Rehabilitation clinics need a battery-powered, lower-limb walking exoskeleton for people who have lost the use of their legs through a stroke or a spinal injury. The wearer gets in from a chair, stands up, walks indoors on crutches or a frame in ordinary shoes, and sits down again. Hips and knees must be driven. A therapist walks behind, keeps the balance and must be able to catch a stumble. The knees must not fold if power fails. One machine serves many patients a day, so refitting may take no more than one hand tool.

Clinics buy it through medical equipment dealers as a premium product: reliability and fit come before price, though cost still counts. The maker builds rehabilitation equipment. It has machining, sheet metal, printing, moulding, sewing and electronics assembly in house or nearby, and the usual suppliers of castings, heat treatment, coatings and motion parts.

| Target or limit | Value |
|---|---|
| Yearly volume | 80 |
| Wearer | up to 100 kg, 1.60 to 1.85 m tall, 370 to 430 mm across the hips |
| Walking speed | 2 km/h |
| Mass with batteries and harness | at most 27 kg |
| Supply and run time | 48 V, 1 hour |
| Hip movement | 15° back to 120° forward |
| Knee movement | straight to 105° |
| Hip torque for rising, bent 0 to 105° | 74 N m |
| Knee torque for rising, bent 10 to 95° | 91 N m |
| Knee hold without power, bent 5 to 45° | 80 N m |
| Leg opens sideways for entry | 45° |
| Therapist's upward pull | 500 N |
| Width of any pack carried on the back | at most 400 mm |
| Standards | IEC 60601-1, IEC 80601-2-78 |

## Design

**What rising and walking ask of a joint**

Rising sets the torque: 91 N m at the knee and 74 N m at the hip. Walking sets the speed. At 2 km/h a 1.1 m stride takes 2.0 s, and the leg swings for about 0.8 s of it. The knee must bend some 60° in half of that, so it averages 150°/s.

The obvious drive is a flat motor and a reducer on the joint's own axis. My motor in its can reaches 67 mm from its mounting face, and a knee brake adds 25 mm. Even before a gear, that would stand out sideways where a chair's arm is. I lay the motor lengthwise beside the body instead, with a ball screw that pulls a crank through two links. The housing is then 40 mm thick over the joint bearings.

The crank is 44 mm long and the screw's lead is 3 mm, so the best ratio is 2π × 44 / 3 = 92:1. The motor gives 0.65 N m rated and 1.6 N m at the driver's limit. At 90% efficiency the peak thrust is 1.6 × 2π × 0.9 / 0.003 = 3.0 kN, or 133 N m in mid-range. The neighbouring leads both fail:

- **5 mm:** 80 N m at best, too little for the knee.
- **2 mm:** the motor's rated 3,230 rpm (220 W / 0.65 N m) gives only 140°/s.

With 3 mm, 190°/s needs 2,920 rpm.

A crank's leverage varies, so I place its pin for rising. The knee has its 91 N m from about 4° to 106° of bend, and the hip its 74 N m from 8° back to 118° forward. At the hip's backward limit the lever shrinks to 14 mm and just over 40 N m is left. I accept that, because nobody rises from there.

**Inside the drive**

The links push the nut sideways by up to 1.6 kN at the hip's forward limit, which a ball nut must not carry. The nut therefore sits in a 42CrMo4 carrier on a wide miniature rail with a static rating of 3.14 kN. The links are bowed to pass the joint bearing in deep flexion. At 1.7 kN each, with the bow 13 mm off the line of pull, a 13 × 4 mm section sees about 230 MPa. That suits laser-cut 450 HB wear steel with reamed eyes.

Each knee has a spring-applied 1.5 N m brake on the motor's tail. It holds 1.5 × 2π / 0.003 = 3.1 kN at the nut, which is 99 N m with the knee bent 5°, and more from there to 45°. Each hip has such a brake too, which holds 97 N m with the wearer upright and more as the trunk folds forward, up to about 100°. Free hips would save about 0.4 kg, but without power a trunk that folds forward could pull wearer and therapist over.

With its hips locked, a wearer left standing without power could not be lowered into a chair. Each hip brake therefore opens by hand: a lever stands 7 mm out of the outer motor cover and stays where it is tilted. At every start and before every rise the controller must drive each hip against its closed brake, to find a lever left or knocked open; that software isn't in the model yet. The knees have no lever, so no knock can free them.

**The stance leg's sideways load**

On one leg the torso tries to drop toward the free side. I allow 100 N m for that. Below each hip the leg hangs on a 12 mm shoulder screw, so that it can swing out 55° for entry. A thrust screw 20 mm under that pivot stops it the other way and carries 100 / 0.020 = 5 kN, against its rating of 15 kN.

The moment then reaches the hip shaft, where two needle bearings 28 mm apart take 3.6 kN each against a static 10.5 kN. The shaft is 0.08 mm tight in the crank, so that the seat stays shut. The hip crank widens toward its fork: at its narrowest, about 45 × 15 mm, it sees 60 MPa. The same moment shears the housing halves against each other, so the hip's web has two 6 mm dowels where the knee's has one of 4 mm.

**Legs that fit the next patient**

Thigh and shank are each roughly a quarter of the wearer's height, so 1.60 to 1.85 m needs about 390 to 455 mm of each. I give the thigh 370 to 490 mm and the shank 325 to 475 mm, in 10 mm steps with index plungers. The knee drive lies 31 mm inboard of the thigh tube, which lets the tube run down beside it at short settings.

The thigh tube is 22 mm across with a 17.2 mm bore. The full 133 N m gives about 280 MPa beside its index holes and keyway, before any stress raiser. 7075 would leave little for the stress peak at the holes, so it is hardened 42CrMo4, which also gives the bushes a good surface.

The shank's inner strut is 15.9 mm with a 10 mm bore. Push-off puts 150 N m on it, or 450 MPa, so it is hardened steel too. Its holes lie on the flanks, away from that bending. At the longest setting 52 mm of it remains in the outer tube, and a two-screw collar takes out the play. That collar is why refitting needs one hex key.

A driven ankle would add 0.5 kg of motor, screw and guide to each foot before any housing, at the worst place for swing. I use two die springs on a rod 38 mm ahead of the ankle. Leaning forward, the 346 N/mm spring gives 346 × 38² N mm/rad, or 8.7 N m per degree, up to a stop at 10°.

The shank leans in 5.5° in stance. The footplate is milled with a seat canted by the same angle, so that the sole stands flat.

**The back, the power and the wires**

Two 8 mm spine rails on a 3 mm back plate make the frame. Both hips slide in one milled channel on acetal liners, which sets 353 to 453 mm between the pads. The hip drives lean back 48°; upright, their covers would reach 341 mm above the hip, into the arm's space.

Two packs of 48 V and 5 Ah slide down dovetails on the flanks, 360 mm over both, and leave the middle for the boards. The stop button opens the drives' supply and also cuts the gate and brake drivers, so all four brakes close whatever the motors feed back.

A braided loom passes in front of each hip pivot, runs through a guide on the thigh and loops freely beside the knee to take up the length setting. The foot's lead is a retractile cord inside the shank, since that telescopes by 150 mm.

**Making 80 a year**

Housings, cranks, knuckles and ankle blocks are milled from 7075. Castings would need tooling and would be weaker. Each housing half has its split face, bearing seat and dowel holes cut in one set-up, so that any hip lid should fit any hip base, and likewise at the knee. The tolerances don't assure that yet: the holes of two halves may lie 0.03 mm apart, and the lid's smallest are only 0.02 mm over the dowels' nominal size. Before release the position tolerance must shrink or the lid's holes grow. Joint shafts are turned, hardened and ground.

Motor covers, caps and battery cases are sintered PA12. Each motor cover shape is needed only 80 times a year, too few for moulds. Flat frame parts are laser-cut, and the harness is cut and sewn.

The screw, rail, links and crank are laid in one housing half and closed with the other. Shanks and feet are built next, then the torso with its boards. Then, one side at a time, the hip slides in, the leg hangs on its shoulder screw, and the looms are laid into open notches with their plugs on and covered. The backpack's covers, the batteries and the harness come last. For service, a leg comes off at its shoulder screw once its loom is unplugged at the boards and the hip and lifted out.

**Check against the brief**

- **Wearer's size:** met for the legs and the hip width. The shoulder straps' top anchors are fixed in height, so the fit on a short back is to be tested. **100 kg:** to be tested; the stresses above are static sums, and fatigue of the thigh tube and the strut has to be worked out first.
- **Walking at 2 km/h:** to be tested. To average 150°/s the knee must reach 190°/s within 0.08 s and stop as fast. Whether the motors can do that has to be worked out, and their heating is unproven.
- **Mass, 27 kg:** missed. My sum of the pieces is about 31.4 kg, with some 14.5 kg in the hip and thigh assemblies. So 4.4 kg must come out before release, more than pocketing the milled hip and thigh parts can give; where the rest can come from has to be worked out. Would the clinics take a heavier machine?
- **48 V:** met. **One hour:** to be tested; 2 × 48 × 5 = 480 Wh allows an average of 480 W, of which the four brakes take 32 W.
- **Movement:** met in the joints, hip 20° back to 135° forward, knee 0 to 120°. From about 105° forward the thigh cuffs press into the cloth abdominal pad on the narrowest hips; whether it yields far enough for 120° is to be tested.
- **Rising torque:** met over both stated spans, at peak current. The motors' heat and the thrust bearings' life over repeated rises are to be tested.
- **Knee hold without power:** met, 99 N m at the worst angle.
- **Sideways opening:** met, 55°.
- **Use from a chair:** to be tested. The hip drives reach about 185 mm behind the face of the lumbar pad, so against a chair's back the wearer sits that far forward. Which seats are deep enough, and wide enough between their arms, has to be worked out.
- **Ordinary shoes:** to be tested. The footplate is 290 mm long; the shoe sizes that it and the binding take must be settled before release.
- **Therapist's pull:** met. The low bar is 22 × 20 mm over a 182 mm span and sees about 17 MPa, where 6061-T6 yields at some 275 MPa. If the two lower fixings take it all, 250 N acts 40 mm off each rail; over the 6.5 mm radius of the spacer that pulls the M5 screw with 1.5 kN, or about 110 MPa, which it bears easily.
- **Width of the pack:** met, under 370 mm with the controller's coiled lead. The hip drives beside it are wider, about 500 mm over both at the narrowest setting and 512 mm over their brake levers.
- **Refitting:** met, with one hex key.
- **Standards:** to be tested. **Cost:** not costed.

Other weak spots remain. On the narrowest hips the soles stand 26 mm apart at middle leg lengths, but under 10 mm at the longest. There a swinging foot can clip the other, and the need for a safe step is missed. Before release the hip slides must lose their innermost setting: 373 mm between the pads puts soles and drives 20 mm further apart. The thigh cuffs move out with them and meet the abdominal pad elsewhere, so the cuffs' reach and the pad's cut have to be worked out for it first. Whether one therapist can open both hip brakes and still hold the wearer, and lower him into a chair with his knees locked, is to be tested. Between two rises a door frame or a chair's arm can push a hip lever open, and that hip is then free if power fails. Before release each outer hip cover must get a rib in front of the lever, 2 mm higher than it, which makes 516 mm over both. The joints are sealed only by caps and grease. The loom's free loop at the knee can catch on furniture and trip the wearer. That need is missed: before release the loop must get a smooth guard with room for the slack of the shortest thigh. How the loop lies from the shortest thigh to the longest, and how far a guard round it would stand out beside a chair, has to be worked out first. The model still lacks this guard, the ribs in front of the hip levers, the software that tests the hip brakes and the 4.4 kg saving. Its hip slides still have the innermost setting, and its housings the dowel tolerances that must change.

design.py (build123d, millimetres) builds the pieces and their assembly, and ends with product, the parts list, where each made piece names the folder of its shop programs. Part 1 of 5:

FILE: design.py
"""Lower-limb gait exoskeleton: four ball-screw drives, telescoping legs, sprung ankles, backpack and harness."""
import functools
from collections import namedtuple
from math import acos, asin, cos, degrees, radians, sin, sqrt, tan

from build123d import *


# ---- Skeleton. Leg frames: x to the wearer's left, y backward, z up. Side +1 is the left leg.
HIP_X, HIP_TRAVEL = 218, 50  # 353 to 453 between the hip pads
SWING_DROP = 83  # hip axis to abduction axis
THIGH, THIGH_RANGE = 420, (370, 490)
SHANK, SHANK_RANGE = 405, (325, 475)  # wearers to 1.88 m
INDEX_PITCH, INDEX_HOLE = 10, 5.1
KNEE_INSET = 31  # the knee drive lies inboard of the thigh tube
VARUS, VARUS_DROP = 4, 80  # the shank leans in from this far under the knee
ANKLE_Z = 100
HIP_RANGE, KNEE_RANGE, ANKLE_SWING = (-20, 135), (0, 120), 10
ABDUCTION_RANGE, ABDUCTION_FLOAT, TWIST_RANGE = (-1.5, 55), 2.5, (-5, 30)  # on their stops both legs stand flat, soles 26 apart
CANT = VARUS - ABDUCTION_RANGE[0]
HIP_LEAN, KNEE_LEAN = 48, 7  # the drives against torso and thigh
POSE = {-1: dict(hip=4, abduction=ABDUCTION_RANGE[0], knee=4), 1: dict(hip=30, abduction=ABDUCTION_RANGE[0], knee=16)}

# ---- Drive. x runs from the joint toward the motor, y toward the screw
SCREW_Y, SCREW_D, LEAD = 52, 10, 3
CRANK_R, CRANK_EYE, CRANK_HALF, CRANK_HUB, CRANK_PIN = 44, 10.5, 7.5, 40, 10
LINK_L, LINK_W, LINK_EYE, LINK_T, LINK_Z, LINK_BOW = 121.5, 13, 16, 4, 7.7, (41, 14)
PIN_ANGLE = {"hip": 52, "knee": 48}  # crank pin, with the joint straight
STEM_ANGLE = {"hip": 180 - HIP_LEAN, "knee": 180 - KNEE_LEAN}
STEM_HALF, STEM_END = 14, 59.5
RANGE = {"hip": HIP_RANGE, "knee": KNEE_RANGE}
ROUND_R, RIM, FRONT_Y, END_X = 58, 3, 86, 214
BOSS, THICK, THIN = 20, 16, 13.5  # half thicknesses of the housing
CHEEK, SPINE_EDGE = {"hip": 15, "knee": THIN}, {"hip": 1, "knee": 2}  # the hip's cheeks carry the stance leg's sideways moment
BROW = {"hip": (28, 75), "knee": (28, 72)}  # where the rim of the round joins the spine
SLOT_Z, LINK_ROOM_Z, NUT_ROOM_Z = 8, 12, 13
JOURNAL_D, CUP_D, SHAFT_SEAT_D, SHAFT_BORE, SHAFT_HALF, SHIM_T = 22, 28, 24, 16, 19.4, 0.4  # two HK2212 cups, 28 apart, take the stance leg's sideways moment
HOLDER_D, HOLDER_L, HOLDER_GRIP, MAGNET_D, MAGNET_T, MAGNET_DROP = 10, 11, 4, 6, 3, 3  # a magnet lies 3 under its board, 1 under the chip
RAIL_X, RAIL_Y, RAIL_W, RAIL_H, BAR_X, BAR_H = (44, 180), 75, 14, 5.2, (47, 177), 8  # an MGW7H guide
RAIL_HOLES = [RAIL_X[0] + 8 + 30 * k for k in range(5)]
BAR_SCREWS = [(x, RAIL_Y + BAR_H / 2) for x in (62, 102, 152)]
TONGUE_SCREWS = [(END_X - 6, SCREW_Y + y) for y in (-20.5, 20.5)]
TONGUE_DOWELS = [(END_X - 6, SCREW_Y + y) for y in (-12, 12)]
WEB_DOWELS, WEB_DATUM = {"hip": [(42, 3), (116, 29)], "knee": [(52, 9)]}, (48, 5)  # they take the shear between the halves
TONGUE_DOWEL_D, WEB_DOWEL_D, DOWEL_L = 4, {"hip": 6, "knee": 4}, 26
DOWEL_FIT, DOWEL_POSITION = {1: 0.02, -1: -0.02}, 0.03  # in lid and base: the dowels stay in the base
WEB_SCREWS = {"hip": [(33, -2), (128, 28)], "knee": [(33, -2), (118, 27), (176, -21)]}
COVER_SCREW, LEAD_CLIP_SCREW = (186, 80), (45, -2)
CLIP_SCREW, CLIP_TURN = {"hip": (104, 27), "knee": (124, 79)}, {"hip": -72, "knee": -112}
CARRIAGE_X, CARRIAGE_Y, CARRIAGE_L, CARRIAGE_HALF = 2, RAIL_Y - SCREW_Y - 9, 41, 12.5
CARRIAGE_HOLES = [(CARRIAGE_X + x, z) for x in (-9.5, 9.5) for z in (-9.5, 9.5)]
CARRIER_L, CARRIER_SEATS, NUT_LOCK = 26, (10.5, -8.5), (22, -13, 0)
CAP_D, ENCODER_PITCH, ENCODER_TURN = 50, 39, 105
# Motor. z runs along the screw from the end of the housing, x along the joint.
CAN_D, STATOR_D, STACK, CAN_END, SPIGOT_END = 54, 50, (25, 51), 67, 15
BRAKE_L, TAIL_END, SOCKET_X, THRUST_L, THRUST_NIP = 25, 97, 19.5, 14, 0.3
RELEASE_R, RELEASE_Z = 38, 13  # the hand lever of a hip's brake: its tip, and its height on the brake
ENCODER_Z = TAIL_END - HOLDER_GRIP + HOLDER_L + MAGNET_DROP
RETAINER_R, RETAINER_T, RETAINER_ANGLES, BRAKE_ANGLES = 16, 4, (55, 125, 235, 305), (90, 270)
COVER_R, COVER_WALL, COVER_Y, COVER_END, HOOD_X = 31, 1.8, 50.3, 341, 160
HOOD_LIP, VENT_FLOOR = 1.2, 13  # the hood and the vents end square, not in a feather edge
DOME_SCREW, KNEE_PORT, HIP_PORT = (331, 60), (164, SCREW_Y, 23), (184, SCREW_Y, 39)

# ---- Leg
EAR_IN, EAR_OUT, EAR_HALF, EAR_END, HINGE_PIN, LOCK_R = 18.1, 29.9, 13, 37, 12, 28
STEM_FLANK = {"hip": [(30, STEM_HALF), (68, EAR_OUT)], "knee": [(30, STEM_HALF), (70, STEM_HALF)]}  # the hip's stem widens into its fork
FORK_ROOT, FORK_COVE = 61, 3
TRIM_R, TRIM_L, STOP_T, STOP_PAD_D, STOP_PAD_T, STOP_PAD_X = 20, 20, 10, 12, 4, 11.5  # the adduction stop
KNUCKLE_HALF, SOCKET_HALF, SOCKET_Z, TWIST_Z, TWIST_SEAT = 11, 17, (-32, -79), -57, 21
THIGH_D, THIGH_BORE, THIGH_TUBE_Z, BUSH_D, BUSH_L = 22, 17.2, (-35, -259), 25, 15
SLEEVE_Z, SLEEVE_LOCK, SLEEVE_STOP, SLEEVE_BUSH, SLEEVE_FRONT = (70, 205), 184, 185, 148, -17.6
SLEEVE_SCREWS, GUIDE_SCREWS, GUIDE_AT = [(-25, z) for z in (82, 128, 172)], (88, 132), (1, -28)
SHANK_D, SHANK_WALL, SHANK_TUBE_Z, STRUT_D, STRUT_BORE, STRUT_Z, STRUT_PIN = 22, 3, (-64, -275), 15.9, 10, (10, 252), 20
KNEE_SOCKET_END, KNEE_SCREW, COLLAR_H, COLLAR_LOCK, COLLAR_STOP, SEAT_R = 92, 84, 45, -256, -236, 16.6
SLIT_L, LUG_Y, LUG_X, PINCH_SCREWS = 30, 25, (-9, 8), [(20, z) for z in (-268, -252)]
SHIN_AT, SHIN_R, SHIN_H, SHIN_WRAP, SHIN_SCREW_ANGLE = (-90, 8, -113), 64, 146, 120, 8  # open to the back, for calves to 480 round
CUFF_AT, CUFF_TILT, CUFF_R, CUFF_T, CUFF_H = (-40, 21, -58), 17, 76, 6, 52  # where the cuff's outer face lies abreast of its curve's centre
CUFF_SCREWS = [(y, z) for y in (-2, 12) for z in (-11, 11)]
STRAP_W, STRAP_T, HOOK_T = 50, 4, 1.5
EYE_D, EYE_RIM, EYE_T = 6, 14, 1  # screws hold cloth and leather by flanged collars, and clamp metal only
CORD_IN, CORD_OUT, BUNG_H, BUNG_NOSE = -68.5, 32, 8, 10.3  # a retractile cord runs down inside the shank to the foot
# Ankle. x forward, y up
ANKLE_HALF, ANKLE_LOW, LEVER_HALF, LEVER_TOP, ROD_AT, ROD_L, SWIVEL_Y, SWIVEL_H = 20, -83, 13, 48, (38, 46), 110, -34, 10
SPRING_D, SPRING_BORE, SPRING_GUIDE, SPRING_WASHER = 25, 12.5, (12, 2.5), 3
TOE_SPRING_L, HEEL_SPRING_L = 37, 31  # as fitted, 1 under their free lengths: 8.7 N m a degree forward, 100 N m at the stop
ANKLE_SCREWS, SOLE_BOLTS = [(-26, 16), (8, -44), (-10, -74)], [(x, z) for z in (-10, 10) for x in (-40, 11)]
FOOT_BOARD_AT, FOOT_LEAD_X, SOLE_LEAD_X, LEAD_GRIP_Y = (-31, -25), -36, -24, 22
TREAD_T, MIDSOLE_T, FOIL_T, SOLE_T, INSOLE_T, FOOT_X = 3, 2, 1.5, 8, 3, -84
FOIL_Z = TREAD_T + MIDSOLE_T
SOLE_TOP = FOIL_Z + FOIL_T + SOLE_T
HEEL_SCREWS, BINDING_Y, FOREFOOT_Y = [(FOOT_X + x, 50) for x in (-14, 14)], -66, -104
BINDING_SCREWS = [(FOOT_X + x, BINDING_Y + y) for x in (-20, 20) for y in (-20, 20)]
PLUNGERS, PLUNGER_TRAVEL = {"Plunger": (10, 5.5, 5), "Long plunger": (10, 12, 5), "Stout plunger": (12, 9.5, 7)}, 6  # thread, its length, pin

# ---- Torso. The origin lies between the hip axes.
BACK_Y, BACK_T, REAR_Y, TOP_Z = 140, 3, 205, 540
FRAME_Y = BACK_Y + BACK_T
SPINE_X, SPINE_T = 87, 8
SPINE_MID = SPINE_X + SPINE_T / 2
SLIDE_Y, SLIDE_Z, LINER_T, LINER_L = (158, 174), (-22, 38), 2, 256
PELVIS_HALF, PELVIS_Z, PELVIS_Y, PELVIS_LID_T = 135, (-37, 53), 176.2, 5
PELVIS_BOLTS = [(x, z) for x in (-SPINE_MID, SPINE_MID) for z in (-31, 47)]
PELVIS_LID_SCREWS = [(x, z) for x in (-118, 0, 118) for z in (-31, 47)]
PELVIS_FRONT_SCREWS = [(x, z) for x in (-60, 60) for z in (-31, 47)]
SLIDE_BOLTS, SLIDE_LOCK, SLIDE_STOP = (-13, 8, 29), (116, 18), (70, -4)
SPINE_SCREWS, PANEL_SCREWS, HANDLE_SCREWS, COVER_SCREWS, DOCK_SCREWS = (85, 225, 375, 505), (70, 232), (268, 512), (330, 450), (250, 470)
PANEL_Z, PANEL_T, TOP_T, TOP_SCREWS = (55, 246), 2, 3, (156, 192)
LIP_SCREWS = [(x, 236) for x in (-36, 36)]
HIP_GROMMET, LEG_GROMMET, BATTERY_GROMMET = (193, 104), (193, 178), (168, 192)
BATTERY_X, BATTERY_Y, BATTERY_Z, BATTERY_WALL = (104, 180), (146, 204), (228, 540), 2
BATTERY_MID = sum(BATTERY_Y) / 2
BATTERY_SCREWS = [(BATTERY_MID + y, z) for y in (-23, 23) for z in (BATTERY_Z[0] + 6, BATTERY_Z[1] - 6)]
BATTERY_PLUG_X = 128
HANDLE_Y, GRIP_Z, CRADLE_SCREWS = (235, 255), 267, [(x, 520) for x in (-40, 40)]
CONTROLLER_AT, CONTROLLER_TILT, CONTROLLER_HALF = (0, HANDLE_Y[1] + 19, 564), 50, 14
CONTROLLER_SCREWS = [(x, y) for x in (-92, 84) for y in (-23.5, 23.5)]
DISPLAY_X, KEYS_X, KEY_PITCH, ACTION_X, KEYPAD_X, KEYPAD_Z = -22, 62, 14, 96, 72, 2
STOP_AT, POWER_AT = (-45, 176), (45, 176)
STANDOFF_L = 8
# Boards: length, width, thickness, holes
BOARDS = {
    "servo": (70, 90, 1.6, [(x, y) for x in (-31, 31) for y in (-41, 41)]),
    "power": (140, 76, 1.6, [(x, y) for x in (-65, 65) for y in (-33, 33)]),
    "main": (100, 64, 1.6, [(x, y) for x in (-45, 45) for y in (-27, 27)]),
    "encoder": (46, 18, 1.0, [(x * ENCODER_PITCH / 2, 0) for x in (-1, 1)]),
    "foot": (22, 44, 1.6, [(6, y) for y in (-8, 8)]),
    "keypad": (62, 38, 1.6, [(x, y) for x, y in ((-26, 12), (15, -12), (15, 12))]),
}
SERVO_AT = {(kind, side): (side * 38, z) for kind, z in (("hip", 104), ("knee", 198)) for side in (1, -1)}
POWER_BOARD_AT, MAIN_BOARD_AT = (0, 392), (0, 472)
PAD_T, CLOTH_T, WEBBING_T = 20, 1, 1.5
PLATE_HALF, BELT_Z, BELT_SLOT_X, BUCKLE_Y = 140, (140, 245), (123, 128), 85
SHOULDER_SCREWS, LOWER_STRAP_SCREW, LIFTER_SLOT = [(x, 548) for x in (53, 75)], (128, 281), (61, 590)
LOOM_D, HIP_LEAD_D, LEAD_D = 10, 8, 3


# ---- Sketches and features
Bore = namedtuple("Bore", "at along d depth kind through pitch head")
UP, DOWN, LEFT, RIGHT, BACK, FORE = (0, 0, 1), (0, 0, -1), (1, 0, 0), (-1, 0, 0), (0, 1, 0), (0, -1, 0)
SIDE, FRONT = Plane.YZ, Plane.XZ  # sketches in (y, z) extruded along x, and in (x, z) extruded along y
PITCH = {2: 0.4, 3: 0.5, 4: 0.7, 5: 0.8, 6: 1, 8: 1.25, 10: 1.5}
LEAD_IN = 0.3
_open_pieces = []


def piece(make):
    """Builds a piece once, and keeps its hole table and its undrilled shape with it."""
    @functools.cache
    @functools.wraps(make)
    def built(*sizes):
        _open_pieces.append({"holes": [], "undrilled": None})
        part = make(*sizes)
        table = _open_pieces.pop()
        part.holes, part.undrilled = table["holes"], table["undrilled"]
        return part
    return built


def other_hand(part, about=Plane.YZ):
    """The mirror image of a piece, with its hole table."""
    flip = lambda v: v - about.z_dir * 2 * v.dot(about.z_dir)
    _open_pieces[-1].update(holes=[h._replace(at=flip(h.at), along=flip(h.along)) for h in part.holes], undrilled=part.undrilled and mirror(part.undrilled, about))
    with BuildPart() as mirrored:
        add(part.solids())
        mirror(about=about, mode=Mode.REPLACE)
    return mirrored.part


def polar(r, angle, aside=0):
    a = radians(angle)
    return r * cos(a) - aside * sin(a), r * sin(a) + aside * cos(a)


def facing(point, z, x=None):
    return Location(Plane(origin=point, x_dir=x, z_dir=z))


def outline(*corners, r=0):
    """A polygon of corners (x, y) or (x, y, radius)."""
    points, ends = [Vector(c[0], c[1]) for c in corners], []
    for k, p in enumerate(points):
        radius = corners[k][2] if len(corners[k]) > 2 else r
        a, b = (points[k - 1] - p).normalized(), (points[(k + 1) % len(points)] - p).normalized()
        half = radians(a.get_angle(b)) / 2
        ends.append((p + a * radius / tan(half), p + (a + b).normalized() * radius * (1 / sin(half) - 1), p + b * radius / tan(half)) if radius else (p,))
    edges = []
    for before, corner in zip(ends[-1:] + ends, ends):
        if (corner[0] - before[-1]).length > 1e-6:
            edges.append(Edge.make_line(before[-1], corner[0]))
        if len(corner) > 1:
            edges.append(Edge.make_three_point_arc(*corner))
    with BuildSketch() as sketch:
        add(Face(Wire(edges)))
    return sketch.sketch


def oblong(x0, y0, x1, y1, r=0):
    return outline((x0, y0), (x1, y0), (x1, y1), (x0, y1), r=r)


def centred(length, width, r=0, at=(0, 0)):
    return oblong(at[0] - length / 2, at[1] - width / 2, at[0] + length / 2, at[1] + width / 2, r)


def symmetric(*corners, r=0):
    """An outline from its +x half."""
    return outline(*corners, *[(-c[0], *c[1:]) for c in corners[::-1]], r=r)


def discs(d, *centres):
    with BuildSketch() as sketch:
        with Locations(*(centres or [(0, 0)])):
            Circle(d / 2)
    return sketch.sketch


def slots(width, *spans):
    with BuildSketch() as sketch:
        for a, b in spans:
            SlotCenterPoint(((a[0] + b[0]) / 2, (a[1] + b[1]) / 2), b, width)
    return sketch.sketch


def fan(r, start, end, *corners):
    """An arc about the origin, closed through the corners."""
    with BuildSketch() as sketch:
        with BuildLine():
            CenterArc((0, 0), r, start, end - start)
            Polyline(polar(r, end), *corners, polar(r, start))
        make_face()
    return sketch.sketch


def merged(*sketches, less=(), blend=()):
    """Sketches joined, others cut away, and the corner nearest each (x, y, radius) of blend rounded."""
    with BuildSketch() as sketch:
        for each in sketches:
            add(each)
        for each in less:
            add(each, mode=Mode.SUBTRACT)
        for x, y, radius in blend:
            fillet(sketch.vertices().sort_by_distance((x, y, 0))[0], radius)
    return sketch.sketch


def pad(sketch, start, end, on=Plane.XY, mode=Mode.ADD, edge=0, edges=0):
    """Extrudes a sketch between two coordinates; edge rounds the rim at its end, edges both rims."""
    axis = Vector(*map(abs, on.z_dir))
    for face in sketch.faces():
        solid = Solid.extrude(face.moved(Pos(axis * start) * on.location), axis * (end - start))
        if edge or edges:
            rims = solid.edges().group_by(Axis((0, 0, 0), axis * (end - start)))
            solid = solid.fillet(edge or edges, list(rims[-1]) + (list(rims[0]) if edges else []))
        add(solid, mode=mode)


pocket = functools.partial(pad, mode=Mode.SUBTRACT)
trim = functools.partial(pad, mode=Mode.INTERSECT)


def turn(*profile, at=Location(), mode=Mode.ADD):
    """Revolves corners (radius, z) about z."""
    add(Solid.revolve(outline(*profile).face().moved(Plane.XZ.location), 360, Axis.Z).moved(at), mode=mode)


def drill(points, along, d, depth, kind="drill", through=True, pitch=None, head=None):
    """Holes: drill, flat (flat-bottomed), ream, bore or tap. head is a counterbore (d, depth) or a countersink (d,)."""
    table = _open_pieces[-1]
    table["undrilled"] = table["undrilled"] or Part(BuildPart._get_context().part.solids())
    pitch, r = pitch or (PITCH[d] if kind == "tap" else 0), d / 2
    mouth = [(r + LEAD_IN, 0), (r, LEAD_IN)] if kind in ("ream", "bore") else [(r, 0)]
    if head:
        mouth = [(head[0] / 2, 0), (head[0] / 2, head[1]), (r, head[1])] if len(head) > 1 else [(head[0] / 2, 0), (r, head[0] / 2 - r)]
    floor = [(r, depth), (0, depth)]
    if not through and kind in ("drill", "ream", "tap"):
        core, deeper = {"drill": (r, 0), "ream": (r - 0.1, 1), "tap": (r - pitch / 2, 2 * pitch)}[kind]
        floor = [(r, depth), *([(core, depth), (core, depth + deeper)] if deeper else []), (0, depth + deeper + core * tan(radians(20)))]
    cutter = Solid.revolve(outline((0, 0), *mouth, *floor).face().moved(Plane.XZ.location), 360, Axis.Z)
    add([cutter.moved(facing(p, along)) for p in points], mode=Mode.SUBTRACT)
    table["holes"] += [Bore(Vector(p), Vector(along).normalized(), d, depth, kind, through, pitch, head) for p in points]


def on_z(z, points):
    return [(x, y, z) for x, y in points]


def on_y(y, points):
    return [(x, y, z) for x, z in points]


def on_x(x, points):
    return [(x, y, z) for y, z in points]


def both(points):
    return [(side * p[0], *p[1:]) for p in points for side in (-1, 1)]


# A band is sheet that starts along +x and curves about lines along y. Each row is a length or a bend (radius, angle),
# then where its two edges lie at the row's end. Radii are those of the surface z = 0, and the band lies lift above it.
Band = namedtuple("Band", "t start rows lift tips holes", defaults=(0, (0, 0), ()))


def stations(rows):
    """The frame at the start of each row, and at the end of the last."""
    frames = [Location()]
    for step, *_ in rows:
        if isinstance(step, tuple):
            centre = step[0] if step[1] > 0 else -step[0]
            frames.append(frames[-1] * Pos(0, 0, centre) * Rot(0, -step[1], 0) * Pos(0, 0, -centre))
        else:
            frames.append(frames[-1] * Pos(step, 0, 0))
    return frames


def band_flat(band, k, length):
    """Row k of a band, laid flat."""
    a, b = band.rows[k - 1][1:] if k else band.start, band.rows[k][1:]
    first, last = band.tips[0] * (k == 0), band.tips[1] * (k == len(band.rows) - 1)
    return merged(outline((0, a[0], first), (length, b[0], last), (length, b[1], last), (0, a[1], first)), less=[discs(d, (x, y)) for row, x, y, d in band.holes if row == k])


def form(band):
    """Adds a band to the part."""
    solids = []
    for k, (frame, (step, *b)) in enumerate(zip(stations(band.rows), band.rows)):
        a = band.rows[k - 1][1:] if k else band.start
        across = lambda f: oblong(a[0] + (b[0] - a[0]) * f, band.lift, a[1] + (b[1] - a[1]) * f, band.lift + band.t).face().moved(SIDE.location)
        if not isinstance(step, tuple):
            solid = Solid.extrude(band_flat(band, k, step).face().moved(Pos(0, 0, band.lift)), (0, 0, band.t))
        elif tuple(a) == tuple(b):
            way = 1 if step[1] > 0 else -1
            solid = Solid.revolve(across(0), abs(step[1]), Axis((0, 0, way * step[0]), (0, -way, 0)))
        else:
            solid = Solid.make_loft([across(n / 8).outer_wire().moved(stations([((step[0], step[1] * n / 8),)])[1]) for n in range(9)])
        solids.append(solid.moved(frame))
    add(solids[0].fuse(*solids[1:], glue=True, tol=1e-4) if solids[1:] else solids[0])


def flipped(band):
    """The band of the other hand."""
    return band._replace(start=(-band.start[1], -band.start[0]), rows=[(step, -hi, -lo) for step, lo, hi in band.rows], holes=[(k, x, -y, d) for k, x, y, d in band.holes])


def even_band(t, width, steps, **more):
    return Band(t, (-width / 2, width / 2), [(step, -width / 2, width / 2) for step in steps], **more)


# ---- Drive
def in_hip_drive(y, z):
    """A point of the torso's side view in the hip drive's frame."""
    return polar(z, -HIP_LEAN, y)


def in_knee_drive(y, z):
    return polar(z, -KNEE_LEAN, -y)


LUG_BOLTS = [in_hip_drive(sum(SLIDE_Y) / 2, z) for z in SLIDE_BOLTS]
CAP_SCREWS = [polar(way * ENCODER_PITCH / 2, ENCODER_TURN) for way in (-1, 1)]


@piece
def make_housing(joint, side):
    """Half of a drive housing: the lid (side 1) takes the screw heads, the base (-1) their threads."""
    hip, inner, cheek = joint == "hip", ROUND_R - RIM, CHEEK[joint]
    lug = [(158, FRONT_Y, 4), (116, 136.5, 9), (101, 123, 9), (76, FRONT_Y, 20)] if hip else []
    front = [(END_X, 22), (END_X, FRONT_Y), *[corner[:2] for corner in lug], (40, FRONT_Y), BROW[joint]]
    front_blend = [(40, FRONT_Y, 5), *lug]
    back = [(12, -28), (76, 22)] if hip else [(14, -27), (30, -14), (185, -31), (185, 22)]
    back_blend = [(12, -28, 22), (76, 22, 40)] if hip else [(14, -27, 16), (30, -14, 20), (185, -31, 8), (185, 22, 7)]
    plan = merged(fan(ROUND_R, 112, 208, *back, *front), blend=[(*polar(ROUND_R, 208), 14), *back_blend, *front_blend])
    spine = merged(outline((28, 34), (186, 34), (198, 22), *front), blend=[(28, 34, 10), (186, 34, 10), *front_blend])
    straight, bent = (STEM_ANGLE[joint] + RANGE[joint][k] + over for k, over in ((0, -1.5), (1, 1.5)))  # the hard stops
    low, aside = PIN_ANGLE[joint] + RANGE[joint][0] - 2, CRANK_EYE + 1.5
    throat = [polar(48, low, -aside), (76, 38), (76, 74), (42, 74), (30, 69.5)]
    throat_blend = [(*throat[0], 6), (76, 38, 4), (76, 74, 4), (42, 74, 6)]
    heel = polar((STEM_HALF + aside * cos(radians(bent - low))) / sin(radians(low - bent)), low, -aside)
    crank_room = merged(fan(inner, 112, 200, (-70, -60), polar(80, bent, STEM_HALF), heel, *throat), blend=throat_blend)
    mouth = outline(*[polar(x, straight, -y) for x, y in STEM_FLANK[joint]], polar(90, 170), polar(90, 215), polar(30, 215))
    link_room = merged(fan(inner, 112, 206, polar(8, 214), polar(8, low, -aside), *throat), less=[discs(35)],
                       blend=[(*polar(inner, 206), 5), (*polar(19, 210), 4), (*polar(16, low, -aside), 4), *throat_blend])
    inward, outward, fit = (0, 0, -side), (0, 0, side), DOWEL_FIT[side]
    with BuildPart() as housing:
        pad(plan, 0, side * cheek)
        pad(spine, 0, side * THICK, edge=SPINE_EDGE[joint])
        pad(discs(CAP_D + 1), 0, side * BOSS)
        pocket(merged(crank_room, mouth, discs(CRANK_HUB + 1)), 0, side * SLOT_Z)
        pocket(link_room, 0, side * LINK_ROOM_Z)
        pocket(oblong(41.5, 38, END_X - 10, 74, 3.5), 0, side * NUT_ROOM_Z)
        pocket(oblong(BAR_X[0] - 4, 64, BAR_X[1] + 4, RAIL_Y + BAR_H, 3.5), 0, side * SLOT_Z)
        pocket(oblong(END_X - 16, SCREW_Y - 25.2, END_X + 9, SCREW_Y + 25.2, 3.5), 0, side * SLOT_Z)
        if hip:
            pocket(outline((92, 89), (130, 89), (107, 111), r=4), 0, side * NUT_ROOM_Z)
        else:
            pocket(outline((56, -12), (167, -24), (167, -3), (56, 9), r=6.5), 0, side * LINK_ROOM_Z)
            pocket(outline((138, 16), (180, 11), (180, 32), (138, 32), r=6.5), 0, side * LINK_ROOM_Z)
        drill([(0, 0, side * SLOT_Z)], outward, CUP_D - 0.03, BOSS - SLOT_Z, "bore")  # R6 seat of an HK2212 needle bearing
        drill(on_z(side * SLOT_Z, TONGUE_DOWELS), outward, TONGUE_DOWEL_D + fit, THICK - SLOT_Z, "ream")
        drill(on_z(0, WEB_DOWELS[joint]), outward, WEB_DOWEL_D[joint] + fit, cheek, "ream")
        for top, points in ((THICK, BAR_SCREWS + TONGUE_SCREWS), (cheek, WEB_SCREWS[joint])):
            depth = top - SLOT_Z * (top == THICK)
            if side > 0:
                drill(on_z(top, points), inward, 4.5, depth, head=(7.5, 4.3))
            else:
                drill(on_z(-top, points), inward, 4, depth, "tap")
        drill(on_z(side * BOSS, CAP_SCREWS), inward, 3, 5.5, "tap", False)
        drill(on_z(side * THICK, [COVER_SCREW]), inward, 3, 7, "tap", False)
        if hip:
            drill(on_z(side * THICK, LUG_BOLTS), inward, 8.4, THICK)
            drill(on_z(side * cheek, [CLIP_SCREW[joint]]), inward, 4, cheek, "tap")
        else:
            drill(on_z(side * THICK, [CLIP_SCREW[joint]]), inward, 4, THICK - SLOT_Z, "tap")
            drill(on_z(side * THIN, [LEAD_CLIP_SCREW]), inward, 4, THIN, "tap")
            drill(on_z(side * THIN, [in_knee_drive(*p) for p in SLEEVE_SCREWS]), inward, 5, THIN, "tap")
    return housing.part


def housing_tolerances(joint, side):
    """Split face (A), bearing seat (B) and dowel holes are cut in one set-up, so that any lid goes on any base."""
    seat, *holes = on_z(side * (SLOT_Z + 2), [(CUP_D / 2, 0), *TONGUE_DOWELS, *WEB_DOWELS[joint]])
    dowels = [TONGUE_DOWEL_D] * len(TONGUE_DOWELS) + [WEB_DOWEL_D[joint]] * len(WEB_DOWELS[joint])
    return {"general": "ISO 2768-mK", "datums": [[*WEB_DATUM, 0], list(seat), list(holes[0])],
            "features": [{"at": list(at), "d": d + DOWEL_FIT[side], "size": "H7", "position": DOWEL_POSITION} for at, d in zip(holes, dowels)]}


def crank_plate(joint, stem, *blend):
    """The sector that carries the crank pin and closes the housing's slot; x runs down the limb."""
    pin, rim = PIN_ANGLE[joint] - STEM_ANGLE[joint], CRANK_R + CRANK_EYE
    pad(merged(fan(rim, pin, 0, (0, 0)), slots(2 * CRANK_EYE, ((0, 0), polar(CRANK_R, pin))), discs(CRANK_HUB), stem,
               blend=[(*polar(17, pin, -CRANK_EYE), 4), (STEM_HALF, STEM_HALF, 4), *blend]), -CRANK_HALF, CRANK_HALF)
    return polar(CRANK_R, pin)


def crank_bores(pin):
    drill([(0, 0, CRANK_HALF)], DOWN, SHAFT_SEAT_D, 2 * CRANK_HALF, "bore")
    drill([(*pin, CRANK_HALF)], DOWN, 13.97, 2 * CRANK_HALF, "bore")  # R6 seat of an HK1015 needle bearing


STOP_SCREWS = [(SWING_DROP + 17, way * (EAR_IN + EAR_OUT) / 2) for way in (-1, 1)]


@piece
def make_hip_crank():
    end = SWING_DROP + EAR_END
    plan = symmetric((STEM_HALF, 0), *[(y, x, 10) for x, y in STEM_FLANK["hip"]], (EAR_OUT, end)).rotate(Axis.Z, -90)
    with BuildPart() as crank:
        pin = crank_plate("hip", plan, (*polar(CRANK_R + CRANK_EYE, -24), 5))
        pad(plan, -EAR_HALF, EAR_HALF)
        pocket(oblong(SWING_DROP - KNUCKLE_HALF - 1.5, -EAR_IN, end + 9, EAR_IN, 3.2), -EAR_HALF, EAR_HALF)
        trim(symmetric((CRANK_HALF, -60), (CRANK_HALF, FORK_ROOT, FORK_COVE), (EAR_HALF, FORK_ROOT), (EAR_HALF, end, 8)).rotate(Axis.Z, -90), -60, 60, FRONT)
        crank_bores(pin)
        drill([(SWING_DROP, EAR_OUT, 0)], FORE, HINGE_PIN + 0.02, 2 * EAR_OUT, "ream")
        drill([(SWING_DROP + LOCK_R, -EAR_OUT, 0)], BACK, 10, EAR_OUT - EAR_IN, "tap", pitch=1)
        drill(on_z(EAR_HALF, STOP_SCREWS), DOWN, 6, 2 * EAR_HALF, "tap")
    return crank.part


@piece
def make_stop_plate():
    """Its thrust screw stops adduction and carries the torso's moment, 5 kN on the screw, into the stance leg."""
    with BuildPart() as plate:
        pad(symmetric((8, 2, 10), (EAR_OUT + 2, 10, 5), (EAR_OUT + 2, 25, 5), (8, 30, 10)).rotate(Axis.Z, -90).moved(Pos(SWING_DROP, 0)), 0, STOP_T)
        drill(on_z(STOP_T, STOP_SCREWS), DOWN, 6.6, STOP_T, head=(13.5,))
        drill([(SWING_DROP + TRIM_R, 0, STOP_T)], DOWN, 10, STOP_T, "tap")
    return plate.part


@piece
def make_knee_crank(side):
    lean = Vector(-cos(radians(VARUS)), 0, side * sin(radians(VARUS)))
    middle, proud = Vector(VARUS_DROP, 0, 0), KNEE_SOCKET_END - VARUS_DROP + 1
    with BuildPart() as crank:
        pin = crank_plate("knee", oblong(0, -STEM_HALF, STEM_END + 1, STEM_HALF))
        pad(symmetric((STEM_HALF, STEM_END), (STEM_HALF, 74, 7), (SEAT_R, 78, 3), (SEAT_R, KNEE_SOCKET_END)).rotate(Axis.Z, -90), -STEM_HALF, STEM_HALF)
        crank_bores(pin)
        drill([middle - lean * proud], lean, SHANK_D + 0.05, proud + VARUS_DROP + SHANK_TUBE_Z[0], "bore", False)
        for way in (-1, 1):
            drill([middle + lean * (VARUS_DROP - KNEE_SCREW) + Vector(0, way * SEAT_R)], (0, -way, 0), 5, 7, "tap")  # the screws' tips peg the bonded tube
        drill([middle + lean * (VARUS_DROP + CORD_IN) + Vector(0, STEM_HALF + 1)], FORE, 12, 6.5, "flat", False)  # for the coupling nut of an M5 sensor plug
    return crank.part


JOURNAL_R, SHAFT_SEAT_R, SEAT_HALF = JOURNAL_D / 2, SHAFT_SEAT_D / 2 + 0.04, CRANK_HALF - 0.1  # a heavy press fit: the seat stays shut under the stance leg's sideways moment
SHAFT_PROFILE = [(JOURNAL_R - 0.5, -SHAFT_HALF), (JOURNAL_R, 0.8 - SHAFT_HALF), (JOURNAL_R, -SEAT_HALF), (SHAFT_SEAT_R - 0.4, -SEAT_HALF), (SHAFT_SEAT_R, 1 - SEAT_HALF),
                 (SHAFT_SEAT_R, SEAT_HALF), (JOURNAL_R, SEAT_HALF), (JOURNAL_R, SHAFT_HALF - 0.8), (JOURNAL_R - 0.5, SHAFT_HALF)]
HOLDER_Z = BOSS - MAGNET_DROP - HOLDER_L
SHAFT_WEB = (HOLDER_Z, HOLDER_Z + 5)


@piece
def make_joint_shaft():
    """The needles run on its hardened journals; a web in its bore takes the magnet holder."""
    (low, high), r, web = SHAFT_WEB, SHAFT_BORE / 2, HOLDER_D / 2
    cone = (r - web) * tan(radians(20))
    with BuildPart() as shaft:
        turn((r, -SHAFT_HALF), *SHAFT_PROFILE, (r, SHAFT_HALF), (r, high + cone), (web, high), (web, low), (r, low - cone))
    return shaft.part


HOLDER_SEAT = SHAFT_WEB[1] - SHAFT_WEB[0] + 0.4
HOLDER_PROFILE = [(HOLDER_D / 2 - 0.4, 0), (HOLDER_D / 2 - 0.06, 0.6), (HOLDER_D / 2 - 0.06, HOLDER_SEAT), (HOLDER_D / 2 + 1, HOLDER_SEAT), (HOLDER_D / 2 + 1, HOLDER_L)]


@piece
def make_magnet_holder():
    """Centres an encoder's magnet, and keeps it 3 clear of steel: bonded up to its shoulder in a joint shaft, or over a ball screw's tail."""
    with BuildPart() as holder:
        turn((0, 0), *HOLDER_PROFILE, (0, HOLDER_L))
        drill([(0, 0, HOLDER_L)], DOWN, MAGNET_D + 0.1, MAGNET_T, "flat", False)
        drill([(0, 0, 0)], UP, 6.1, HOLDER_GRIP, "flat", False)
    return holder.part


@piece
def make_link():
    """Bowed to pass the joint's bearing in deep flexion."""
    with BuildPart() as link:
        with BuildSketch():
            with BuildLine() as middle:
                FilletPolyline((0, 0), LINK_BOW, (LINK_L, 0), radius=30)
            SlotArc(middle.wire(), LINK_W)
            with Locations((0, 0), (LINK_L, 0)):
                Circle(LINK_EYE / 2)
        extrude(amount=LINK_T)
        drill([(0, 0, LINK_T)], DOWN, CRANK_PIN - 0.03, LINK_T, "ream")
        drill([(LINK_L, 0, LINK_T)], DOWN, 10, LINK_T, "ream")
    return link.part


@piece
def make_nut_carrier():
    (front, rear), nose, low = CARRIER_SEATS, CARRIAGE_HOLES[0][0] - 4, NUT_LOCK[1]
    with BuildPart() as carrier:
        pad(outline((nose, rear, 4), (5, rear, 7), (10, low, 4), (CARRIER_L, low), (CARRIER_L, CARRIAGE_Y), (nose, CARRIAGE_Y)), -CARRIAGE_HALF, CARRIAGE_HALF)
        for way in (-1, 1):
            pocket(oblong(-20, -20, LINK_EYE / 2 + 0.6, front, 4), way * CRANK_HALF, way * CARRIAGE_HALF)  # for the links
            pocket(merged(oblong(-20, -20, -4.4, front - 2.2), slots(4.4, ((-14, front - 2.2), (-4.6, front - 2.2))), oblong(-20, -20, 17, rear, 2.2)), way * 6.5, way * CARRIAGE_HALF)  # for the screw heads
        pad(discs(7.96), -LINK_Z - LINK_T, LINK_Z + LINK_T)  # trunnions
        drill([(CARRIER_L, 0, 0)], RIGHT, SCREW_D + 0.6, CARRIER_L - nose)
        drill([(CARRIER_L, 0, 0)], RIGHT, 18, 9.6, "tap", False, pitch=1)  # nose of the ball nut, M18 x 1
        for seat, holes in ((front, CARRIAGE_HOLES[:2]), (rear, CARRIAGE_HOLES[2:])):
            drill(on_y(CARRIAGE_Y, holes), FORE, 3.2, CARRIAGE_Y - seat)
        drill([NUT_LOCK], BACK, 3, 5, "tap")
    return carrier.part


@piece
def make_rail_bar():
    with BuildPart() as bar:
        pad(oblong(BAR_X[0], RAIL_Y, BAR_X[1], RAIL_Y + BAR_H), -SLOT_Z, SLOT_Z)
        drill(on_z(SLOT_Z, BAR_SCREWS), DOWN, 4.2, 2 * SLOT_Z)
        drill([(x, RAIL_Y, 0) for x in RAIL_HOLES], BACK, 3, BAR_H, "tap")
    return bar.part


RETAINER_SCREWS = [polar(RETAINER_R, a) for a in RETAINER_ANGLES]
CAN_SCREW_Z = 9


@piece
def make_bearing_block():
    """The thrust pair stands proud of its face, so that the retainer nips the outer rings."""
    face, floor = SPIGOT_END - THRUST_NIP, SPIGOT_END - THRUST_L
    with BuildPart() as block:
        pad(discs(CAN_D), 0, 3)
        pad(discs(STATOR_D), 3, face)
        pad(centred(2 * SLOT_Z, 50), -12, 0)
        pocket(slots(6.6, *[((x, -5.2), (x, 5.2)) for x in (-SOCKET_X, SOCKET_X)]), 0, face)  # for the motor's socket, either hand
        drill([(0, 0, face)], DOWN, 22, face - floor, "bore", False)  # seat of the 708 pair
        drill([(0, 0, floor)], DOWN, 17, 0.5, "flat", False)  # clears the inner ring and the cage
        drill([(0, 0, floor)], DOWN, 13, 13)
        drill(on_z(face, RETAINER_SCREWS), DOWN, 3, 7, "tap", False)
        drill([(SLOT_Z, y - SCREW_Y, x - END_X) for x, y in TONGUE_DOWELS], RIGHT, 4.02, 2 * SLOT_Z, "ream")
        drill([(SLOT_Z, y - SCREW_Y, x - END_X) for x, y in TONGUE_SCREWS], RIGHT, 4.5, 2 * SLOT_Z)
        for way in (-1, 1):
            drill([(0, way * STATOR_D / 2, CAN_SCREW_Z)], (0, -way, 0), 3, 7.5, "tap", False)
    return block.part


@piece
def make_bearing_retainer():
    """Takes the screw's thrust, 3 kN at peak current."""
    with BuildPart() as retainer:
        pad(merged(centred(28, 37, 5), less=[discs(18)]), 0, RETAINER_T)
        drill(on_z(RETAINER_T, RETAINER_SCREWS), DOWN, 3.4, RETAINER_T, head=(6.8,))
    return retainer.part


CAN_BORE = [(STATOR_D / 2 + 0.5, 3), (STATOR_D / 2 + 0.02, 3.5), (STATOR_D / 2 + 0.02, STACK[1]), (23.8, STACK[1]), (23.8, 59), (7.8, 59), (14.99 / 2, 59.3), (14.99 / 2, 65), (6, 65), (6, CAN_END)]  # ends in the seat of a 696 bearing


@piece
def make_motor_can():
    with BuildPart() as can:
        turn(*CAN_BORE, (CAN_D / 2 - 0.5, CAN_END), (CAN_D / 2, CAN_END - 0.5), (CAN_D / 2, 3))
        drill(on_z(CAN_END, [polar(ENCODER_PITCH / 2, a) for a in (0, 180, *BRAKE_ANGLES)]), DOWN, 3, 8, "tap")
        for way in (-1, 1):
            drill([(0, way * CAN_D / 2, CAN_SCREW_Z)], (0, -way, 0), 3.2, 3)
    return can.part


HUB_PROFILE = [(6, SPIGOT_END), (6, 19.5), (14.5, 19.5), (14.5, STACK[0]), (12.98, STACK[0]), (12.98, STACK[1] - 0.5), (12.48, STACK[1])]
HUB_BORE, HUB_SCREW_Z = 8.02, 22.2


@piece
def make_rotor_hub():
    with BuildPart() as hub:
        turn((HUB_BORE / 2, SPIGOT_END), *HUB_PROFILE, (HUB_BORE / 2, STACK[1]))
        drill([(14.5, 0, HUB_SCREW_Z)], RIGHT, 3, 11.5, "tap")
    return hub.part


def cover_shell(wall):
    """The motor cover's body of revolution, wall inside its skin."""
    r, ends = COVER_R - wall, [(HOOD_X + wall, 0), (COVER_END - wall, 0)]
    guide = outline(ends[0], (ends[0][0], 15 - wall), (207, r + 0.3, 50), (308, r, 90), (ends[1][0], r - 4, 17 - wall), ends[1])
    flank = Wire(guide.edges().filter_by(lambda e: e.bounding_box().min.Y > 1))
    points = sorted((flank @ (k / 30) for k in range(31)), key=lambda p: p.X)
    with BuildSketch() as profile:
        with BuildLine():
            Spline(*points)
            Polyline(points[0], *ends, points[-1])
        make_face()
    return Solid.revolve(profile.face(), 360, Axis.X).moved(Pos(0, COVER_Y))


@piece
def make_motor_cover(port, side, release=False):
    """Half of the slotted motor cover with its hood. port: "hip" or "knee" for the half that the loom enters. release: with a slot for the brake's hand lever."""
    if side < 0:
        return other_hand(make_motor_cover(port, 1, release), Plane.XY)
    boss = Solid.extrude(discs(8, DOME_SCREW).face(), (0, 0, COVER_R))
    vents = [centred(2.6, 26, 1.2, (x, COVER_Y + way * 18)) for x in range(232, 290, 8) for way in (-1, 1)]
    nose = KNEE_PORT[0] if port == "knee" else HOOD_X + 2.5
    with BuildPart() as cover:
        add(cover_shell(0))
        pad(outline((182, COVER_Y + 18), (nose, COVER_Y + 6, 8), (nose, COVER_Y - 6, 8), (182, COVER_Y - 18)), THICK, THICK + HOOD_LIP)
        pad(outline((HOOD_X, 62), (228, 62), (228, 78), (210, FRONT_Y + 4, 6), (HOOD_X, FRONT_Y + 3)), 0, THICK + 3, edge=2)
        pad(outline((HOOD_X, 40), (HOOD_X, 31), (184, 31, 6), (197, 19, 6), (222, 18, 4), (232, 24), (232, 40)), THIN + 0.3, THICK + 2.2)
        pad(oblong(END_X, 74, END_X + CAN_SCREW_Z + 5.5, SCREW_Y + 30.6, 1), 0, 5.5)
        if port == "knee":
            pad(outline((SCREW_Y - 9, 10), (SCREW_Y + 9, 10), (SCREW_Y + 9, 31.5, 8.5), (SCREW_Y - 9, 31.5, 8.5)), KNEE_PORT[0], 212, SIDE)
        if port == "hip":
            pad(slots(17, (HIP_PORT[:2], (204, SCREW_Y))), 10, HIP_PORT[2], edge=3)
        trim(oblong(150, 0, 350, 100), 0, 40)
        add(cover_shell(COVER_WALL).cut(boss), mode=Mode.SUBTRACT)
        pocket(oblong(150, 0, END_X + 0.3, FRONT_Y + 0.3, 0.5), 0, THICK)
        pocket(oblong(END_X, 70, END_X + CAN_SCREW_Z + 4, SCREW_Y + 29.2), 0, 4)  # over the can's screw
        pocket(merged(*vents), 40, VENT_FLOOR, edge=1)
        pocket(merged(discs(4, (304, COVER_Y + 14)), slots(2.6, ((302, COVER_Y - 15), (302, COVER_Y - 9)))), 4, 40)
        pocket(discs(4, (COVER_Y, 0)), COVER_END - 4, COVER_END + 1, SIDE)
        if port == "knee":
            pocket(slots(12, ((SCREW_Y, 10), KNEE_PORT[1:])), HOOD_X, 208, SIDE)
        elif port == "hip":
            pocket(slots(13, (HIP_PORT[:2], (204, SCREW_Y))), 10, HIP_PORT[2] - 3)
            drill([HIP_PORT], DOWN, HIP_LEAD_D + 0.3, 5)
        else:
            pocket(slots(2.6, *[((x, COVER_Y - h), (x, COVER_Y + h)) for x, h in ((186, 7), (194, 11), (202, 14), (210, 15))]), THICK, 40)
        if release:
            pocket(centred(14, 10, 3, (END_X + CAN_END + RELEASE_Z + 5.5, SCREW_Y)), THICK, 40)  # the lever tilts toward the tail
        drill([(*COVER_SCREW, THICK + 3)], DOWN, 3.4, 3)
        if port:
            drill([(*DOME_SCREW, 0)], UP, 2.3, 10, "flat")
        else:
            drill([(*DOME_SCREW, 31)], DOWN, 3.1, 31, head=(5.9, 28))
    return cover.part


def cap_hollow(height):
    """Room for the encoder board and its plug, the notch for its lead, and the screw holes."""
    length, width, t, holes = BOARDS["encoder"]
    pocket(centred(length + 0.6, width + 0.6, 7), 0, t)
    pocket(oblong(-14, -19, 14, 12, 5), 0, 5)
    pocket(oblong(-2, -30, 2, 0), 0, 4.5)
    drill(on_z(height, holes), DOWN, 3.4, height, head=(6.2, height - 4))


@piece
def make_knee_cap():
    with BuildPart() as cap:
        turn((0, 0), (CAP_D / 2, 0), (CAP_D / 2, 6.5, 2.4), (0, 6.5))
        cap_hollow(6.5)
    return cap.part


HIP_PAD_D, HIP_CAP_H, HIP_PAD_T = 92, 13.5, 8


@piece
def make_hip_cap():
    """Covers the hip's encoder and carries the hip pad; the loom passes behind its flange."""
    with BuildPart() as cap:
        turn((0, 0), (CAP_D / 2, 0), (CAP_D / 2, HIP_CAP_H - 2.5, 2), (HIP_PAD_D / 2 + 1, HIP_CAP_H - 2.5, 1.5), (HIP_PAD_D / 2 + 1, HIP_CAP_H), (0, HIP_CAP_H))
        cap_hollow(HIP_CAP_H)
    return cap.part


@piece
def make_pivot_cap():
    with BuildPart() as cap:
        turn((0, 0), (CAP_D / 2, 0), (CAP_D / 2, 3, 1.5), (15, 3), (14, 2.4), (0, 2.4))
        drill(on_z(3, BOARDS["encoder"][3]), DOWN, 3.4, 3, head=(6.2, 1.5))
    return cap.part


def board_corner(name):
    return 7 if name == "encoder" else 2


@piece
def make_board(name):
    length, width, t, holes = BOARDS[name]
    with BuildPart() as board:
        pad(merged(centred(length, width, board_corner(name)), less=[discs(3.2, *holes)]), 0, t)
        if name == "servo":
            pocket(discs(3, (-11.6, -10.3), (4.4, -10.3)), 0, t)  # pegs of the Mega-Fit motor socket
    return board.part


# ---- Thigh
TWIST_MIDDLE = sum(TWIST_RANGE) / 2
TWIST_WAY = (*polar(1, TWIST_MIDDLE - 90), 0)  # where the left knuckle's stop screw stands


def cuff_frame(side):
    """On the thigh cuff's outer face, abreast of the thigh tube."""
    return Pos(side * CUFF_AT[0], 0, CUFF_AT[2]) * Rot(0, -side * CUFF_TILT, 0)

@piece
def make_knuckle(side):
    if side < 0:
        return other_hand(make_knuckle(1))
    lock = [polar(LOCK_R, -90 - ABDUCTION_RANGE[0] - a) for a in (0, ABDUCTION_FLOAT)]
    (top, low), seat = SOCKET_Z, Plane(cuff_frame(1))
    upper, lower = (tuple(seat.from_local_coords((0, 0, z)))[::2] for z in (17, -17))
    with BuildPart() as knuckle:
        pad(outline((SOCKET_HALF, low), (SOCKET_HALF, top, 12), (KNUCKLE_HALF, top + 12, 12), (KNUCKLE_HALF, KNUCKLE_HALF, KNUCKLE_HALF), (-KNUCKLE_HALF, KNUCKLE_HALF, KNUCKLE_HALF),
                    (-KNUCKLE_HALF, top - 1, 6.2), upper, lower, (-SOCKET_HALF, low)), -SOCKET_HALF, SOCKET_HALF, FRONT)
        trim(oblong(-60, -SOCKET_HALF, SOCKET_HALF, SOCKET_HALF, 3), low, KNUCKLE_HALF)
        pad(discs(20, (0, TWIST_Z)), 0, TWIST_SEAT, FRONT)
        pocket(slots(INDEX_HOLE, lock), SOCKET_HALF - 6, SOCKET_HALF, FRONT)
        drill([(0, SOCKET_HALF, 0)], FORE, HINGE_PIN + 2, 2 * SOCKET_HALF, "ream")
        drill([(0, 0, low)], UP, BUSH_D, THIGH_TUBE_Z[0] - low, "bore", False)
        drill([(-KNUCKLE_HALF, 0, -TRIM_R)], LEFT, STOP_PAD_D + 0.1, KNUCKLE_HALF + STOP_PAD_T - STOP_PAD_X, "flat", False)
        drill([(0, TWIST_SEAT, TWIST_Z)], FORE, 12, 11, "tap", pitch=1.5)
        drill([Vector(TWIST_WAY) * 18.2 + Vector(0, 0, TWIST_Z)], -Vector(TWIST_WAY), 5, 7, "tap")
        drill([seat.from_local_coords(p) for p in on_x(0, CUFF_SCREWS)], seat.x_dir, 5, 11.5, "tap", False)
        drill([KNUCKLE_CLIP], BACK, 4, 7, "tap", False)
    return knuckle.part


KNUCKLE_CLIP = (-17, -SOCKET_HALF, -71)


def keyway(d, ends, key, depth, way):
    """For a tube's stop screw, on the side that looks along way."""
    sign = sum(way)
    pocket(slots(key + 0.1, [(0, end) for end in ends]), sign * (d / 2 - depth), sign * d, SIDE if way[0] else FRONT)


def index_holes(d, bore, holes, way):
    """For a tube's plunger, on the side that looks along way."""
    drill([Vector(way) * d / 2 + Vector(0, 0, at) for at in holes], -Vector(way), INDEX_HOLE, (d - bore) / 2 + 1)


def length_scale(d, ticks, flank):
    """Ticks on a tube's flank, where walking does not bend it."""
    pocket(merged(*[centred(d, 1.2, 0, (0, at)) for at in ticks]), flank * d, flank * (d / 2 - 0.3), SIDE)


@piece
def make_thigh_tube():
    knees = [SWING_DROP - length for length in range(THIGH_RANGE[0], THIGH_RANGE[1] + 1, INDEX_PITCH)]
    with BuildPart() as tube:
        pad(merged(discs(THIGH_D), less=[discs(THIGH_BORE)]), *THIGH_TUBE_Z)
        pocket(slots(5.2, ((-TWIST_SLOT, TWIST_Z), (TWIST_SLOT, TWIST_Z))), -THIGH_D, -6, FRONT)  # limits the thigh's rotation
        for flank in (-1, 1):
            length_scale(THIGH_D, [k + SLEEVE_Z[1] for k in knees], flank)
        keyway(THIGH_D, (knees[0] + SLEEVE_STOP, knees[-1] + SLEEVE_STOP), 5, 1.6, FORE)  # opposite the holes, so that the plunger bears on the whole wall
        index_holes(THIGH_D, THIGH_BORE, [k + SLEEVE_LOCK for k in knees], BACK)
        drill([(0, THIGH_D / 2, TWIST_Z)], FORE, PLUNGERS["Stout plunger"][2] + 0.1, 4)
    return tube.part


TWIST_SLOT = 3.05
SLEEVE_FOOT = THIN - KNEE_INSET


@piece
def make_thigh_sleeve(side):
    """Origin on the tube's axis, at the height of the knee."""
    if side < 0:
        return other_hand(make_thigh_sleeve(1))
    with BuildPart() as sleeve:
        pad(outline((SLEEVE_FOOT, SLEEVE_FRONT), (16, SLEEVE_FRONT, 10), (16, SOCKET_HALF + 0.4, 10), (SLEEVE_FOOT, SOCKET_HALF + 0.4)), *SLEEVE_Z)
        pad(outline((0, SLEEVE_Z[0]), (0, 187), (SLEEVE_FRONT, 187), (SLEEVE_FRONT, 182, 3.2), (-33, 182, 7), (-33, SLEEVE_Z[0], 7)), SLEEVE_FOOT, SLEEVE_FOOT + 6, SIDE)
        drill([(0, 0, SLEEVE_Z[1])], DOWN, THIGH_D + 1, SLEEVE_Z[1] - SLEEVE_Z[0])
        drill([(0, 0, SLEEVE_Z[1])], DOWN, BUSH_D, SLEEVE_Z[1] - SLEEVE_BUSH, "bore", False)
        drill(on_x(SLEEVE_FOOT + 6, SLEEVE_SCREWS), RIGHT, 5.5, 6, head=(11.2,))
        drill([(16, 0, z) for z in GUIDE_SCREWS], RIGHT, 4, 6, "tap")
        drill([(0, SOCKET_HALF + 0.4, SLEEVE_LOCK)], FORE, 10, 7, "tap", pitch=1)
        drill([(0, SLEEVE_FRONT, SLEEVE_STOP)], BACK, 5, 6, "tap")
    return sleeve.part


GUIDE_Z = (72, 178)


@piece
def make_loom_guide(side):
    """A channel, open toward the knee drive, that is screwed on over the loom; the loom slides through it as the thigh is set."""
    if side < 0:
        return other_hand(make_loom_guide(1))
    (low, high), (x, y), foot, r = GUIDE_Z, GUIDE_AT, SLEEVE_FOOT + 6.5, 7.5
    with BuildPart() as guide:
        pad(outline((foot, -40, 2), (20, -40, 16), (20, 7, 3), (16, 7), (16, SLEEVE_FRONT, 10), (foot, SLEEVE_FRONT)), low, high)
        trim(outline((foot - 1, low), (21, low + 8, 6), (21, high - 8, 6), (foot - 1, high)), -45, 10, FRONT)
        turn((0, low), (r + 2, low), (r, low + 14), (r, high - 14), (r + 2, high), (0, high), at=Pos(x, y), mode=Mode.SUBTRACT)
        pocket(oblong(foot - 1, y - 6, x, y + 6), low, high)
        drill([(20, 0, z) for z in GUIDE_SCREWS], RIGHT, 4.5, 4, head=(8.4, 2))
    return guide.part


LAP_RISE = STRAP_T + HOOK_T
LAPS = {"shin": [10, (SHIN_R + LAP_RISE, -125)],
        "thigh": [10 + CUFF_T, (CUFF_R + LAP_RISE, -90), (CUFF_R + LAP_RISE + CUFF_T, -14)]}  # it lines the cuff, and its end comes back over it
SPARES = {"shin": [], "thigh": [10, (CUFF_R - LAP_RISE / 2, -110)]}  # wound in behind a slim thigh; let out, the strap closes on one 720 round


def leg_strap(name, radius):
    """A padded strap with a loop face, that goes once round the limb; hook tape is sewn under its lap."""
    return even_band(STRAP_T, STRAP_W, [*SPARES[name], 10, (radius, -180), 10, (radius + LAP_RISE / 2, -180), *LAPS[name], 26], tips=(0, 22))


@piece
def make_band(name):
    with BuildPart() as band:
        form(BANDS[name])
    return band.part


CUFF_INNER, CUFF_KINK, CUFF_KINK_R, CUFF_HEEL = CUFF_R + STRAP_T, 50, 18, 6
CUFF_FLAT = (CUFF_INNER - CUFF_KINK_R) * tan(radians(CUFF_KINK / 2))
THIGH_CUFF = even_band(CUFF_T, CUFF_H, [CUFF_HEEL + CUFF_FLAT, (CUFF_KINK_R, -CUFF_KINK), CUFF_FLAT, (CUFF_INNER, -22), 10], tips=(9, 9))
